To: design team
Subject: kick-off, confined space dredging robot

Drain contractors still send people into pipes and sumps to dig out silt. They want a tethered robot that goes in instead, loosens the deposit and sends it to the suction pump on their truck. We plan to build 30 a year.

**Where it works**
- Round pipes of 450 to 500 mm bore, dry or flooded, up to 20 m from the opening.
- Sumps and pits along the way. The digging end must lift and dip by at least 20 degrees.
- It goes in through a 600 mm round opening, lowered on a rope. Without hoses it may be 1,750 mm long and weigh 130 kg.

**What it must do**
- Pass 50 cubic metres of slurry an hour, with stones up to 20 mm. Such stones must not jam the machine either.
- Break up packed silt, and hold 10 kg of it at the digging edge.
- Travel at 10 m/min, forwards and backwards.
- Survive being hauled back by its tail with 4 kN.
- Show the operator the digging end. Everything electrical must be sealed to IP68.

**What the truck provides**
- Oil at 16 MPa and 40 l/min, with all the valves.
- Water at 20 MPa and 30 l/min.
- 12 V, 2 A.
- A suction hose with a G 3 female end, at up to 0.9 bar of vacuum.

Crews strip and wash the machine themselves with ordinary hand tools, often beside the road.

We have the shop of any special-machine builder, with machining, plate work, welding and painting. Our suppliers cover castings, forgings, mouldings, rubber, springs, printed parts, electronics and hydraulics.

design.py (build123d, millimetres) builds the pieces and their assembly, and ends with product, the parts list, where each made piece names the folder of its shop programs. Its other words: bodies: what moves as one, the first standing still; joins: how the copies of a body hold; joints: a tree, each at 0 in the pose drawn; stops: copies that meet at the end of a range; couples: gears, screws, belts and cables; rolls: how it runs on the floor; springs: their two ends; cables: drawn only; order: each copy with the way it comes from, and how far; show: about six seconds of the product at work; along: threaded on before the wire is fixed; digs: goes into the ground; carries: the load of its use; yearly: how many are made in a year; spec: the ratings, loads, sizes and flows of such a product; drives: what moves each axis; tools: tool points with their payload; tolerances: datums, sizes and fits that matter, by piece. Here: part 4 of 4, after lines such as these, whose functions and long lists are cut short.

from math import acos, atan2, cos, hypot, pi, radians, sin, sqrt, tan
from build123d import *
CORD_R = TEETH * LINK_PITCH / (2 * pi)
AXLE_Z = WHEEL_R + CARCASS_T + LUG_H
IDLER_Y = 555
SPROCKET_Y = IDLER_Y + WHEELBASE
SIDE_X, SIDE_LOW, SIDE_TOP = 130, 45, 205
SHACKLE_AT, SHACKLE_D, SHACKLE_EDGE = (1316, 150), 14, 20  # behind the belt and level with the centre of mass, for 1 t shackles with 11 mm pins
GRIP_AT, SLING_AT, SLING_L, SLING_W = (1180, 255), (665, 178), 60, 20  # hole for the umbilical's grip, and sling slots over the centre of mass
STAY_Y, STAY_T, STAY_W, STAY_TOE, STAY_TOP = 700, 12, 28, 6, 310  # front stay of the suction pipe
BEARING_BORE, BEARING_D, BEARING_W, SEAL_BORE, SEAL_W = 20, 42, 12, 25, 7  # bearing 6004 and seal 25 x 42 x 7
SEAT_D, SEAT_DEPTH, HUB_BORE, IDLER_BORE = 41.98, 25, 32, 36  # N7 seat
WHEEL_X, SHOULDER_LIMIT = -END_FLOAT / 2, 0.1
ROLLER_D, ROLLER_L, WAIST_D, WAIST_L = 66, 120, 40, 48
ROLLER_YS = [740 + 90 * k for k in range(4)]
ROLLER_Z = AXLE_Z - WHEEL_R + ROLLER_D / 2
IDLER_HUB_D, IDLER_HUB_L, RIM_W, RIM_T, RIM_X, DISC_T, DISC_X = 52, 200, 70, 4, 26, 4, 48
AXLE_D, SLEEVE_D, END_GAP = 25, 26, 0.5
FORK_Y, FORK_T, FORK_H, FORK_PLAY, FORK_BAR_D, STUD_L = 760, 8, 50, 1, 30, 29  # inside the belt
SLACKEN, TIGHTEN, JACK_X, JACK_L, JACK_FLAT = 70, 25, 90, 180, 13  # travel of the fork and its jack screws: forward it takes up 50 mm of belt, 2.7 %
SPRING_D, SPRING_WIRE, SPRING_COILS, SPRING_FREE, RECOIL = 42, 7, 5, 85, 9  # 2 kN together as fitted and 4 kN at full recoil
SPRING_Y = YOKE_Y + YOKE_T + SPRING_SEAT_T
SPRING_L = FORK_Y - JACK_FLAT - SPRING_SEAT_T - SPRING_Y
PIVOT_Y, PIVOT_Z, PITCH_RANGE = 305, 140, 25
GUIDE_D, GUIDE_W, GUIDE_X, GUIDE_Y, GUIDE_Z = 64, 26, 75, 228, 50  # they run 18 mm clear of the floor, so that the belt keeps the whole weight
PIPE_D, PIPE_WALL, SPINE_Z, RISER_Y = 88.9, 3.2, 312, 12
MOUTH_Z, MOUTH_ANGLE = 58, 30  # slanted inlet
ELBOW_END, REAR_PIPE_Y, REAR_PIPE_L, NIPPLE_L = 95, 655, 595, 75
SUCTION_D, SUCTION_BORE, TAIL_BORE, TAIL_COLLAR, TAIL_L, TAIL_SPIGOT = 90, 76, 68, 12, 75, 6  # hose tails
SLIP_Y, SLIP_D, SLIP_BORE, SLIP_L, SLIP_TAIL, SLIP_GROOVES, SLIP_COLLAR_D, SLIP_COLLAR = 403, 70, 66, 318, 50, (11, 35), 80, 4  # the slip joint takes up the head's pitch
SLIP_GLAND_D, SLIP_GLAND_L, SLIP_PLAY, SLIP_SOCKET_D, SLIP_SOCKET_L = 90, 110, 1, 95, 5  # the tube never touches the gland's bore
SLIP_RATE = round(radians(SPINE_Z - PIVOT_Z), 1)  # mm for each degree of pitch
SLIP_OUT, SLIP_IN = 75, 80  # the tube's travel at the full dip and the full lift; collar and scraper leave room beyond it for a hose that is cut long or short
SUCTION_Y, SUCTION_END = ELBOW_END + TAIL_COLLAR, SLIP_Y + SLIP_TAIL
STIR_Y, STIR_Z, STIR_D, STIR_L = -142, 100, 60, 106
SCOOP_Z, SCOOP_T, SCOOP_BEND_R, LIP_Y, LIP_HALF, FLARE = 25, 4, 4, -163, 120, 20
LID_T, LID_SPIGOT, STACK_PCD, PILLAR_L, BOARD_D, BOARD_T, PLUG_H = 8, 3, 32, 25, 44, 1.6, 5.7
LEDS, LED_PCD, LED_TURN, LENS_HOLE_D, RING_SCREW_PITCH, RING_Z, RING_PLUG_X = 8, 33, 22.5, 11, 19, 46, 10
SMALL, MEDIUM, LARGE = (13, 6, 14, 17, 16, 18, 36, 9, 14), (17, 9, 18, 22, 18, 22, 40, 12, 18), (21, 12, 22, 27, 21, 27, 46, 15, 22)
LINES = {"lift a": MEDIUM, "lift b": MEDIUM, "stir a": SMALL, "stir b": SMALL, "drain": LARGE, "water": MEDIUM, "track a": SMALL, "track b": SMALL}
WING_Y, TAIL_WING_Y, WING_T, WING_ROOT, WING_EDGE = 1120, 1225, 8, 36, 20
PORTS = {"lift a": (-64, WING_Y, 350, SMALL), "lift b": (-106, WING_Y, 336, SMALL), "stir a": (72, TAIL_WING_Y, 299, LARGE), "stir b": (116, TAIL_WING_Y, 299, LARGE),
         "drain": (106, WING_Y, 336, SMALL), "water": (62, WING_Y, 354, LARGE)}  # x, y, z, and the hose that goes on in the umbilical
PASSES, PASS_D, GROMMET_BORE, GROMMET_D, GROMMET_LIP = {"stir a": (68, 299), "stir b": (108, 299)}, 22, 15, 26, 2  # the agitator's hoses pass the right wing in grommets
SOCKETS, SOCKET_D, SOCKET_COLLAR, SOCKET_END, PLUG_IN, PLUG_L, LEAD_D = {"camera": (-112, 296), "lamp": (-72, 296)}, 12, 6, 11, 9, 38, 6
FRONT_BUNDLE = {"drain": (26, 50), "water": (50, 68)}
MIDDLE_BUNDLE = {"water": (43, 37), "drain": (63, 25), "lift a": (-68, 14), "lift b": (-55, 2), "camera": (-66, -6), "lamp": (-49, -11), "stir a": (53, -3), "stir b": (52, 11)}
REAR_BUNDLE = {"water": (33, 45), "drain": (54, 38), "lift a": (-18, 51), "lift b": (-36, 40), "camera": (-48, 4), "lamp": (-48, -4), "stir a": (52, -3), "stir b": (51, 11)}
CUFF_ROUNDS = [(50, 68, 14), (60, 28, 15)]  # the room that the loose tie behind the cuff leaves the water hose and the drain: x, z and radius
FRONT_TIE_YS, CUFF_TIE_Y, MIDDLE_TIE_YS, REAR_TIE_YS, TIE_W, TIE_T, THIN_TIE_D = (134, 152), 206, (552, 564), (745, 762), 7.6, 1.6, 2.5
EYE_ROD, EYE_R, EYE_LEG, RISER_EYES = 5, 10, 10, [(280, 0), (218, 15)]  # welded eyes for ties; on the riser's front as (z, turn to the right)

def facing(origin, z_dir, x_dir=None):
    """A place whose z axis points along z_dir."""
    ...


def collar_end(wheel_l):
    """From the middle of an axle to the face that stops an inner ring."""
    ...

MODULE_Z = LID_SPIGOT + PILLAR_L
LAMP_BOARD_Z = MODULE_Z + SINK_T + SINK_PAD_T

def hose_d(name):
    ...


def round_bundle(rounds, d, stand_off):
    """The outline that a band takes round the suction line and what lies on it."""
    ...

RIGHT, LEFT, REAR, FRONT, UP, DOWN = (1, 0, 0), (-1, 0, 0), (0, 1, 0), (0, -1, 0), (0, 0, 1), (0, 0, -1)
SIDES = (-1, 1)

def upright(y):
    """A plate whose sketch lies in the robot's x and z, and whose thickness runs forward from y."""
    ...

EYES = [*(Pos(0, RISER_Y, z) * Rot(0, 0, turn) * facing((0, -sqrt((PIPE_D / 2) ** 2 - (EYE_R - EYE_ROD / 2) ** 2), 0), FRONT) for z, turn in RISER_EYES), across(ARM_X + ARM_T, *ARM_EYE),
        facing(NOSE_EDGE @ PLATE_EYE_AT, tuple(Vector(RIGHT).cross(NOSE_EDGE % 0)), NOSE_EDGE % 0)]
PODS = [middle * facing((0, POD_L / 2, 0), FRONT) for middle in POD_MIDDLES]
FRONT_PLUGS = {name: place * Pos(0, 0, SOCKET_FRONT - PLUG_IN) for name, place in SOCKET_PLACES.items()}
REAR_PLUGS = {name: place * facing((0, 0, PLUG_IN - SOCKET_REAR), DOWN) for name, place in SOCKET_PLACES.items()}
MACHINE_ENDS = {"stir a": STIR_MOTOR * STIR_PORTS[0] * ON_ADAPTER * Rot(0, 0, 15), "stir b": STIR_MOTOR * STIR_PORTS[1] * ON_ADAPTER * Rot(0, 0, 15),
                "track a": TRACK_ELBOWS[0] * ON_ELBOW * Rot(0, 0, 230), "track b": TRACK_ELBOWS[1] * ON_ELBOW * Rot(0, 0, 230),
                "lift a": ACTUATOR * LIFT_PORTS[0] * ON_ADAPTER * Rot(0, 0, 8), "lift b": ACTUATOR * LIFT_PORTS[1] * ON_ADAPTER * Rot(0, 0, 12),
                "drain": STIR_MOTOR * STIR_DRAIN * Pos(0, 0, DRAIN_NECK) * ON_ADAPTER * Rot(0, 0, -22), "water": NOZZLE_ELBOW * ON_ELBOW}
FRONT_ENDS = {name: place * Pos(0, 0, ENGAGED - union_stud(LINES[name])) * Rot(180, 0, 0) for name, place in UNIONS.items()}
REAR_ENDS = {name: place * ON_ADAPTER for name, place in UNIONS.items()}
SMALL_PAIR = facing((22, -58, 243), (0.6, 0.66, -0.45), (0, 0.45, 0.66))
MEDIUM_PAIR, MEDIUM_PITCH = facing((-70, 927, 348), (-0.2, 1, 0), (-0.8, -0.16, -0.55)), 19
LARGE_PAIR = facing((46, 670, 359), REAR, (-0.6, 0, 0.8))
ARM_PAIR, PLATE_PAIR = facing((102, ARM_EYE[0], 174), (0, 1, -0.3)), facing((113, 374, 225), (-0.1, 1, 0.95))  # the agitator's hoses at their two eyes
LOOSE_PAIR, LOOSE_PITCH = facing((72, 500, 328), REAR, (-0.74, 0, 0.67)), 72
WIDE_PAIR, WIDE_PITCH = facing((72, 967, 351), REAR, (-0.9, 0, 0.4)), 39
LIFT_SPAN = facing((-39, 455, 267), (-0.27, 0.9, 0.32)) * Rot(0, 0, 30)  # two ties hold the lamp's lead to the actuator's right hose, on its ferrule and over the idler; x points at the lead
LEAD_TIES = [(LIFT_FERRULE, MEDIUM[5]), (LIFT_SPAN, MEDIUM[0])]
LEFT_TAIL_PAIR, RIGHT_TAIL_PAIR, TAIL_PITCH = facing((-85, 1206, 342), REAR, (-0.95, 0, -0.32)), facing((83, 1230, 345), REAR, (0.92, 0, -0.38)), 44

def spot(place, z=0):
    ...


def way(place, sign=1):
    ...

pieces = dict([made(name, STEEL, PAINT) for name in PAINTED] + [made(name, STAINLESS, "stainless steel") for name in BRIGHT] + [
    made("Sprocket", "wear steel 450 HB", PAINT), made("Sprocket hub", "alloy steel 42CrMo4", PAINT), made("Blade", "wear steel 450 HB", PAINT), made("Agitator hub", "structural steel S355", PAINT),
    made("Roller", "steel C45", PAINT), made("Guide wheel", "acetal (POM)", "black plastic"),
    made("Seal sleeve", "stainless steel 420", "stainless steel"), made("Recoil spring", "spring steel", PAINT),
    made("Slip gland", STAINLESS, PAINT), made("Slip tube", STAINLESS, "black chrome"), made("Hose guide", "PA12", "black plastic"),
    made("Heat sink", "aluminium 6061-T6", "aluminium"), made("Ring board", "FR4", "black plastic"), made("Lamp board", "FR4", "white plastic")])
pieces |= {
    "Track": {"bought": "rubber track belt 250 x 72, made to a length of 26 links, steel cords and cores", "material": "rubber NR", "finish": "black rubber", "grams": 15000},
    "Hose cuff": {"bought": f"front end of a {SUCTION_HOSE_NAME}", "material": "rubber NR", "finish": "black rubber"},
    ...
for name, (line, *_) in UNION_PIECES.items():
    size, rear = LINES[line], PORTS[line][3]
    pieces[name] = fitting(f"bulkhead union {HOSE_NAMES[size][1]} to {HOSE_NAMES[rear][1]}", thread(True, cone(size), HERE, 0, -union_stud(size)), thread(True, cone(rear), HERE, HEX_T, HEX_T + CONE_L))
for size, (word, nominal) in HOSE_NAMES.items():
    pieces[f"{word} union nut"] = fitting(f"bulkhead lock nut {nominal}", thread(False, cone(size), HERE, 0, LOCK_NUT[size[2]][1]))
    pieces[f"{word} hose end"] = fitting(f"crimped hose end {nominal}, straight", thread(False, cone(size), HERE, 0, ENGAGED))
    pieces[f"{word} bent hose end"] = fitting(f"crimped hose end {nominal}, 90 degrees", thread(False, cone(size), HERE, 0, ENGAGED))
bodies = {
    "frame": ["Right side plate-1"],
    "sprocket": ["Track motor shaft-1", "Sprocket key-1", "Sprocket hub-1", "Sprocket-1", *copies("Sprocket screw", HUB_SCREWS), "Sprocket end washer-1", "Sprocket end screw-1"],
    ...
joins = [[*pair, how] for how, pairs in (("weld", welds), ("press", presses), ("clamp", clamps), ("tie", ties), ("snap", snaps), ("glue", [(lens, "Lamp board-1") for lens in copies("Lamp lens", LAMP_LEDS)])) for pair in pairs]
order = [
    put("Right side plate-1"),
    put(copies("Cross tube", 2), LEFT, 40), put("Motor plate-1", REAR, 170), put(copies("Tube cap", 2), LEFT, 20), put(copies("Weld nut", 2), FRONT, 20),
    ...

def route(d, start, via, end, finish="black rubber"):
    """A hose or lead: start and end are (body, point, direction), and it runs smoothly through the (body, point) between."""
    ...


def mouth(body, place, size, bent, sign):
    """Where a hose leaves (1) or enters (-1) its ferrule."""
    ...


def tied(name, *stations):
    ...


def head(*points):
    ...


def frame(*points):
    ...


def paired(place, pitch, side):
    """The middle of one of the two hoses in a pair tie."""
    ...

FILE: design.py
def beside(place, d):
    """The middle of a lead that is tied to a hose or ferrule of this diameter."""
    return spot(place * Pos((d + LEAD_D) / 2, 0))


def thin_tie(body, place, d, pitch):
    """A light cable tie pulled round two hoses; its ends cross at the head."""
    half, r = pitch / 2, (d + THIN_TIE_D) / 2 + 0.2
    loop = [(half + r + 8, r, -2, LEFT), (-half, r, -1, LEFT), (-half - r, 0, 0, FRONT), (-half, -r, 0, RIGHT), (half, -r, 1, RIGHT), (half + r, 0, 2, REAR), (half + r, r + 8, 2, REAR)]
    return {"d": THIN_TIE_D, "finish": "white plastic", "through": [[body, spot(place * Pos(x, y, z)), way(place * facing((0, 0, 0), heading))] for x, y, z, heading in loop]}


def through_wing(name):
    return frame((PASSES[name][0], WING_Y + WING_T / 2, PASSES[name][1]))


def band(body, place, rounds, d):
    """A light cable tie round the hose or rod at this place and what runs along it."""
    ring = round_bundle(rounds, d, THIN_TIE_D).outer_wire()
    places = [place * facing(ring @ (k % 24 / 24) + Vector(0, 0, k / 8), tuple(ring % (k % 24 / 24)), UP) for k in range(26)]
    return {"d": THIN_TIE_D, "finish": "white plastic", "through": [[body, spot(p), way(p)] for p in places]}


def eye_tie(body, eye, pair):
    """It goes round the agitator's two hoses and through the eye beside them."""
    crown, along = (eye * Pos(0, 0, EYE_LEG + EYE_R)).position, Plane(pair).z_dir
    plane = Plane(crown, (pair.position - crown).cross(along), along)
    rounds = [(*tuple(plane.to_local_coords(Vector(paired(pair, SMALL[0], side))))[:2], SMALL[0] / 2) for side in SIDES]
    return band(body, Location(plane), rounds, EYE_ROD + 1)


def spiral_wrap(points, ways):
    """A smooth sleeve, and the edge of the spiral as a rib wound on it"""
    path = Edge.make_spline(points, ways)
    steps = 6 * round(path.length / WRAP_PITCH)
    on_path = lambda k: facing(path @ (k / steps), tuple(path % (k / steps)))
    rib = [on_path(k) * Rot(0, 0, 60 * k) * facing(((WRAP_D - WRAP_RIB) / 2 + 1, 0, 0), (0, pi * WRAP_D, WRAP_PITCH), RIGHT) for k in range(steps + 1)]
    return [{"d": d, "finish": "#8d7f7a plastic", "through": [["frame", spot(p), way(p)] for p in places]} for d, places in ((WRAP_D, [on_path(k) for k in range(0, steps + 1, steps // 6)]), (WRAP_RIB, rib))]


# Least bend radii: 32 for the agitator's two thermoplastic hoses (SAE 100R18); DN6 40, DN10 50 and DN13 70 for the others, of compact wire braid.
# The agitator's hoses hang in a bight past the pitch axis: 280 mm from eye to eye, of which the full dip takes 240
# The drain has 540 mm from the front ties to the middle ties, of which the full dip takes 500; the loose tie keeps its bight off the belt
# The lamp's lead has all its slack ahead of the tie on the actuator's ferrule, too short to reach the belt: 260 mm, of which the full dip takes 240
# The water hose slides in its guide and draws on its front loop of 665 mm, which keeps 575 at the full dip. The loop is so wide that its radius stays over 80;
# the wall of a 450 mm pipe presses it to about 70, which a DN10 hose stands with margin
AT_FRONT = ("head", sum(FRONT_TIE_YS) / 2, FRONT_BUNDLE)
AT_MIDDLE, AT_REAR = ("frame", sum(MIDDLE_TIE_YS) / 2, MIDDLE_BUNDLE), ("frame", sum(REAR_TIE_YS) / 2, REAR_BUNDLE)
HOSE_WAYS = {
    "stir a": head((-58, -126, 273), (-25, -97, 278), paired(SMALL_PAIR, SMALL[0], -1), (61, 5, 205), (92, 108, 178), paired(ARM_PAIR, SMALL[0], -1), (96, 214, 140), (102, 272, 114))
              + frame((107, 326, 149), paired(PLATE_PAIR, SMALL[0], -1), (66, 480, 278)) + tied("stir a", AT_MIDDLE) + frame((56, 624, 312)) + tied("stir a", AT_REAR) + through_wing("stir a"),
    "stir b": head((-53, -95, 276), (-23, -76, 279), paired(SMALL_PAIR, SMALL[0], 1), (62, -5, 223), (107, 107, 180), paired(ARM_PAIR, SMALL[0], 1), (110, 214, 140), (116, 272, 114))
              + frame((121, 326, 149), paired(PLATE_PAIR, SMALL[0], 1), (73, 476, 291)) + tied("stir b", AT_MIDDLE) + frame((54, 624, 327)) + tied("stir b", AT_REAR) + frame((69, 932, 315)) + through_wing("stir b"),
    "drain": head((95, -78, 306), (44, 52, 348)) + tied("drain", AT_FRONT) + head((63, 227, 332), (117, 286, 266)) + frame((148, 363, 233), (117, 477, 282), paired(LOOSE_PAIR, LOOSE_PITCH, -1)) + tied("drain", AT_MIDDLE)
             + frame((58, 600, 347), paired(LARGE_PAIR, LARGE[0], -1)) + tied("drain", AT_REAR) + frame(paired(WIDE_PAIR, WIDE_PITCH, -1)),
    "water": head((195, 38, 237), (228, -9, 214), (230, -71, 214), (202, -121, 240), (156, -137, 284), (109, -109, 330), (70, -22, 365)) + tied("water", AT_FRONT) + frame((48, 347, 366), paired(LOOSE_PAIR, LOOSE_PITCH, 1))
             + tied("water", AT_MIDDLE) + frame((36, 604, 355), paired(LARGE_PAIR, LARGE[0], 1)) + tied("water", AT_REAR) + frame(paired(WIDE_PAIR, WIDE_PITCH, 1)),
    "lift a": frame((-56, 458, 279)) + tied("lift a", AT_MIDDLE) + frame((-52, 661, 356)) + tied("lift a", AT_REAR) + frame(paired(MEDIUM_PAIR, MEDIUM_PITCH, -1)),
    "lift b": frame(spot(LIFT_SPAN)) + tied("lift b", AT_MIDDLE) + frame((-55, 637, 331)) + tied("lift b", AT_REAR) + frame(paired(MEDIUM_PAIR, MEDIUM_PITCH, 1)),
}
ON_HEAD = ("stir a", "stir b", "drain", "water")
# The suction hose keeps its length and bends to a radius of 220 at the least; the slip tube follows its end.
suction_hose = route(SUCTION_D, ("head", [0, SUCTION_Y + TAIL_L, SPINE_Z], list(REAR)), [], ("slip tube", [0, SLIP_Y, SPINE_Z], list(REAR)))
hoses = [route(hose_d(name), mouth("head" if name in ON_HEAD else "frame", MACHINE_ENDS[name], LINES[name], name != "water", 1), HOSE_WAYS[name], mouth("frame", FRONT_ENDS[name], LINES[name], False, -1)) for name in PORTS]
LEAD_WAYS = {"camera": frame((-97, 468, 285)) + tied("camera", AT_MIDDLE) + frame((-51, 658, 314)) + tied("camera", AT_REAR),
             "lamp": head((116, 231, 289), (114, 250, 236)) + frame((56, 268, 210), beside(*LEAD_TIES[0]), (6, 394, 241), beside(*LEAD_TIES[1])) + tied("lamp", AT_MIDDLE) + frame((-56, 660, 305)) + tied("lamp", AT_REAR)}
leads = [route(LEAD_D, (body, spot(pod, plug), way(pod, -1)), [(body, spot(pod, -LID_T - 10)), (body, spot(pod, -LID_T - 24)), *LEAD_WAYS[name]], ("frame", spot(FRONT_PLUGS[name], PLUG_L), list(REAR)))
         for name, pod, body, plug in zip(SOCKETS, PODS, ("frame", "head"), (MODULE_Z - 5, LAMP_BOARD_Z - PLUG_H))]
ring_lead = route(2, ("frame", spot(PODS[0] * Pos(RING_PLUG_X, 0), RING_Z - PLUG_H), list(REAR)), [], ("frame", spot(PODS[0] * Pos(RING_PLUG_X, 0), MODULE_Z + BOARD_T), list(REAR)), "red plastic")
thin_ties = [thin_tie("head", SMALL_PAIR, SMALL[0], SMALL[0]), thin_tie("frame", MEDIUM_PAIR, MEDIUM[0], MEDIUM_PITCH), thin_tie("frame", LARGE_PAIR, LARGE[0], LARGE[0]),
             thin_tie("frame", LOOSE_PAIR, LARGE[0] + 10, LOOSE_PITCH), thin_tie("frame", WIDE_PAIR, LARGE[0], WIDE_PITCH), band("head", upright(CUFF_TIE_Y) * Pos(0, SPINE_Z), CUFF_ROUNDS, SUCTION_D),
             eye_tie("head", EYES[1], SMALL_PAIR), eye_tie("head", EYES[2], ARM_PAIR), eye_tie("frame", EYES[3], PLATE_PAIR),
             *(band("frame", place, [((d + LEAD_D) / 2, 0, LEAD_D / 2)], d) for place, d in LEAD_TIES),
             thin_tie("frame", LEFT_TAIL_PAIR, SMALL[0], TAIL_PITCH), thin_tie("frame", RIGHT_TAIL_PAIR, LARGE[0], TAIL_PITCH + 2),
             route(1.5, ("head", [52, -10, 299], [-0.5, -0.85, -0.1]), head((32, -29, 294)), ("head", [0, -44, 278], [-0.6, -0.1, -0.8]), "white plastic")]  # a tie's tail from the nozzle to the upper eye

# Behind the bulkhead all lines gather in the spiral wrap of the umbilical, which runs on to the power station.
# A cable grip under the wrap's end hangs on the right side plate by a steel rope, so that the umbilical's drag spares unions and plugs
WRAP_AT, WRAP_WAY, WRAP_D, WRAP_PITCH, WRAP_RIB, ROPE_D = Vector(120, 1620, 240), (0.12, 0.97, -0.2), 58, 45, 6, 4
IN_WRAP = {"water": (-3, 18), "stir a": (-4, -4), "stir b": (17, -5), "drain": (15, 13), "lift a": (-19, 8), "lift b": (-21, -7), "track a": (7, -20), "track b": (-7, -21), "camera": (-17, -16), "lamp": (-17, 18), "grip": (20, -18)}
TAIL_WAYS = {"water": [(86, 1411, 312)], "drain": [(122, 1419, 304)], "lift a": [(-44, 1396, 269), (29, 1494, 248)], "lift b": [(-81, 1416, 273), (6, 1516, 253)], "track a": [(150, 1341, 234)], "track b": [(148, 1338, 204)],
             "camera": [(-70, 1388, 252), (22, 1489, 231)], "lamp": [(-36, 1365, 261), (36, 1478, 259)], "grip": [(153, 1204, 256), (158, 1400, 250)]}
TAIL_STARTS = {**{name: (size[0], mouth("frame", REAR_ENDS[name], size, False, 1)) for name, (*_, size) in PORTS.items()},
               **{name: (hose_d(name), mouth("frame", MACHINE_ENDS[name], LINES[name], True, 1)) for name in ("track a", "track b")},
               **{name: (LEAD_D, ("frame", spot(place, PLUG_L), list(REAR))) for name, place in REAR_PLUGS.items()},
               "grip": (ROPE_D, ("frame", [SIDE_X, GRIP_AT[0] + ROPE_D / 2, GRIP_AT[1]], list(RIGHT)))}
tails = [route(*TAIL_STARTS[name], frame(*TAIL_WAYS.get(name, [])), ("frame", list(WRAP_AT + Vector(x, 0, z)), list(WRAP_WAY)), "steel" if name == "grip" else "black rubber") for name, (x, z) in IN_WRAP.items()]
umbilical = spiral_wrap([WRAP_AT, (215, 2280, 120), (300, 3000, WRAP_D / 2 + 1)], [WRAP_WAY, (0.1, 0.99, 0)])


def seat_limits(wheel_l):
    """Both bearing seats of a wheel, 42 N7, and their shoulders."""
    shoulder = wheel_l / 2 - SEAT_DEPTH
    return {"features": [feature for side in SIDES for feature in ({"at": [SEAT_D / 2, 0, side * (shoulder + BEARING_W / 2)], "size": "JS7"}, {"at": [SEAT_D / 2 - 1, 0, side * shoulder], "place": SHOULDER_LIMIT})]}


def collar_limits(wheel_l):
    return {"features": [{"at": [AXLE_D / 2 - 1, 0, side * collar_end(wheel_l)], "place": SHOULDER_LIMIT} for side in SIDES]}


def crawl(angle):
    """The sprocket turns, and the belt carries the robot forward."""
    return {"track": angle, "roll": round(radians(angle) * CORD_R)}


product = {
    "name": "Confined space dredging robot",
    "yearly": 30,
    "pieces": pieces,
    "bodies": bodies,
    "joins": joins,
    "joints": [
        {"name": "track", "type": "hinge", "on": "frame", "moves": "sprocket", "at": [0, SPROCKET_Y, AXLE_Z], "axis": RIGHT},
        {"name": "recoil", "type": "slide", "on": "frame", "moves": "fork", "at": [0, FORK_Y, AXLE_Z], "axis": REAR, "range": [0, RECOIL]},
        {"name": "idler", "type": "hinge", "on": "fork", "moves": "idler", "at": [0, IDLER_Y, AXLE_Z], "axis": RIGHT},
        *({"name": f"roller {k + 1}", "type": "hinge", "on": "frame", "moves": f"roller {k + 1}", "at": [0, y, ROLLER_Z], "axis": RIGHT} for k, y in enumerate(ROLLER_YS)),
        *({"name": name, "type": "hinge", "on": "frame", "moves": name, "at": [side * (GUIDE_X + GUIDE_W / 2), GUIDE_Y, GUIDE_Z], "axis": RIGHT} for name, side in zip(("left guide wheel", "right guide wheel"), SIDES)),
        {"name": "head pitch", "type": "hinge", "on": "frame", "moves": "head", "at": [0, PIVOT_Y, PIVOT_Z], "axis": LEFT, "range": [-PITCH_RANGE, PITCH_RANGE]},
        {"name": "slip", "type": "slide", "on": "frame", "moves": "slip tube", "at": [0, REAR_PIPE_Y - SLIP_GLAND_L / 2, SPINE_Z], "axis": REAR, "range": [-SLIP_OUT, SLIP_IN]},
        {"name": "agitator", "type": "hinge", "on": "head", "moves": "agitator", "at": [0, STIR_Y, STIR_Z], "axis": UP},
    ],
    "stops": [{"joint": "recoil", "at": at, "between": ["Fork leg-1", "Fork bar-1"]} for at in (0, RECOIL)],
    "springs": [{"copy": f"Recoil spring-{k + 1}", "from": ["fork", [side * JACK_X, SPRING_Y, AXLE_Z]], "to": ["frame", [side * JACK_X, SPRING_Y + SPRING_L, AXLE_Z]]} for k, side in enumerate(SIDES)],
    "couples": [{"follows": "slip", "drive": "head pitch", "ratio": SLIP_RATE, "cable": True},  # through the suction hose
                {"follows": "idler", "drive": "track", "between": ["Idler rim-1", "Sprocket-1"], "belt": "Track-1"},
                *({"follows": f"roller {k}", "drive": "track", "between": [f"Roller-{k}", "Sprocket-1"], "belt": "Track-1"} for k in range(1, len(ROLLER_YS) + 1))],
    "rolls": {"along": FRONT, "wheels": []},
    "drives": [
        {"joint": "track", "by": ["Track motor-1", "Track motor shaft-1"], "rated": 300, "peak": 360, "speed": 111},
        {"joint": "head pitch", "by": ["Actuator housing-1", "Actuator output-1"], "rated": 260, "peak": 260, "speed": 15, "brake": True},  # no friction brake: a counterbalance valve locks the oil in
        {"joint": "agitator", "by": ["Agitator motor-1", "Agitator motor shaft-1"], "rated": 25, "peak": 35, "speed": 4800},
    ],
    "tools": [{"on": "Scoop-1", "at": [0, LIP_Y, SCOOP_Z], "payload_kg": 10}],
    # Oil, 16 MPa and 40 l/min, comes from the 15 kW power station, which holds all valves and the radio receiver:
    #   track motor: hoses "track a" and "track b", DN6, 3 l/min, from a proportional valve with 14 MPa reliefs, whose shut centre holds the belt
    #   pitch actuator: "lift a" and "lift b", DN10, 0.4 l/min at most, from a proportional valve; its counterbalance valve is its brake,
    #     and a 6 MPa relief in the lowering line keeps the lip's 300 N, the head's weight included, under what would lift the belt off the floor, under water too
    #   agitator motor: "stir a" and "stir b", DN6, 17 l/min, from a reversing valve with 14 MPa reliefs; "drain" leads its leak oil back
    #   In the umbilical the agitator's two lines are DN13 and the other oil lines DN6. With ISO VG 22 oil at 20 C the agitator's lose 2.9 MPa out and back, which leaves it 11.
    # Water, 20 MPa and 30 l/min, comes from the jetting pump by "water" to the nozzle; its hose and fittings are ordered for 20 MPa.
    # 12 V, 2 A, fused and isolated, comes from the station by two 4 x 0.5 mm2 leads, which plug into the feed-throughs in the bulkhead:
    #   "camera": video module 0.13 A, its signal on the second pair, and from the module the ring board, 0.08 A
    #   "lamp": lamp board, 0.31 A
    # The stop buttons on the station and the handset, or a lost radio link, centre all valves and open the pump's contactor.
    "cables": [suction_hose, *hoses, *leads, ring_lead, *tails, *umbilical, *thin_ties],
    "order": order,
    "tolerances": {"Roller": seat_limits(ROLLER_L), "Idler hub": seat_limits(IDLER_HUB_L), "Roller axle": collar_limits(ROLLER_L), "Idler axle": collar_limits(IDLER_HUB_L)},
    "show": [{"move": {"head pitch": 22}, "seconds": 1.2}, {"move": crawl(180), "seconds": 1.5}, {"move": {"head pitch": -3}, "seconds": 1.2}, {"light": True, "seconds": 0.3},
             {"move": crawl(300) | {"agitator": 1440}, "seconds": 2.5, "steady": True}],  # this way round the blades throw stones down, clear of the shelf
    "digs": ["Scoop-1"],
    "carries": [{"on": ["Scoop-1"], "newtons": 100}],
    "spec": {
        "grams": 100000,
        "size": [1560, 330, 400],  # without hoses
        "mates": [["Suction nipple-1", "G3"]],
        "flows": [{"of": "water", "bar": 1, "in": [0, RISER_Y, MOUTH_Z + PIPE_D / 2], "out": [0, SUCTION_Y + TAIL_L - 10, SPINE_Z], "bore": 65},  # from the scoop to the suction hose
                  {"of": "water", "bar": 1, "in": [0, SLIP_Y + 10, SPINE_Z], "out": [0, REAR_PIPE_Y + REAR_PIPE_L + NIPPLE_L - 10, SPINE_Z], "bore": 65}],  # and on to the pump's hose
        "volts": 12, "watts": 6.3, "ip": 68,
        "loads": [{"joint": "track", "newton_metres": 300}, {"joint": "agitator", "newton_metres": 35},
                  {"on": "Scoop-1", "newtons": 800, "way": REAR, "at": [0, LIP_Y, SCOOP_Z]},  # all that the belt can push
                  {"on": "Scoop-1", "newtons": 500, "way": UP, "at": [0, LIP_Y, SCOOP_Z]},
                  *({"on": name, "newtons": 2310, "way": [-side * 0.5, 0.866, 0], "at": [side * SIDE_X, *SHACKLE_AT]}  # 4 kN on the bridle, with its legs at 30 degrees
                    for name, side in zip(("Left side plate-1", "Right side plate-1"), SIDES)),
                  {"on": "Rear pipe-1", "newtons": 1100, "way": UP, "at": [0, STAY_Y, SPINE_Z - PIPE_D / 2]}],  # lifted by its pipe
    },
}
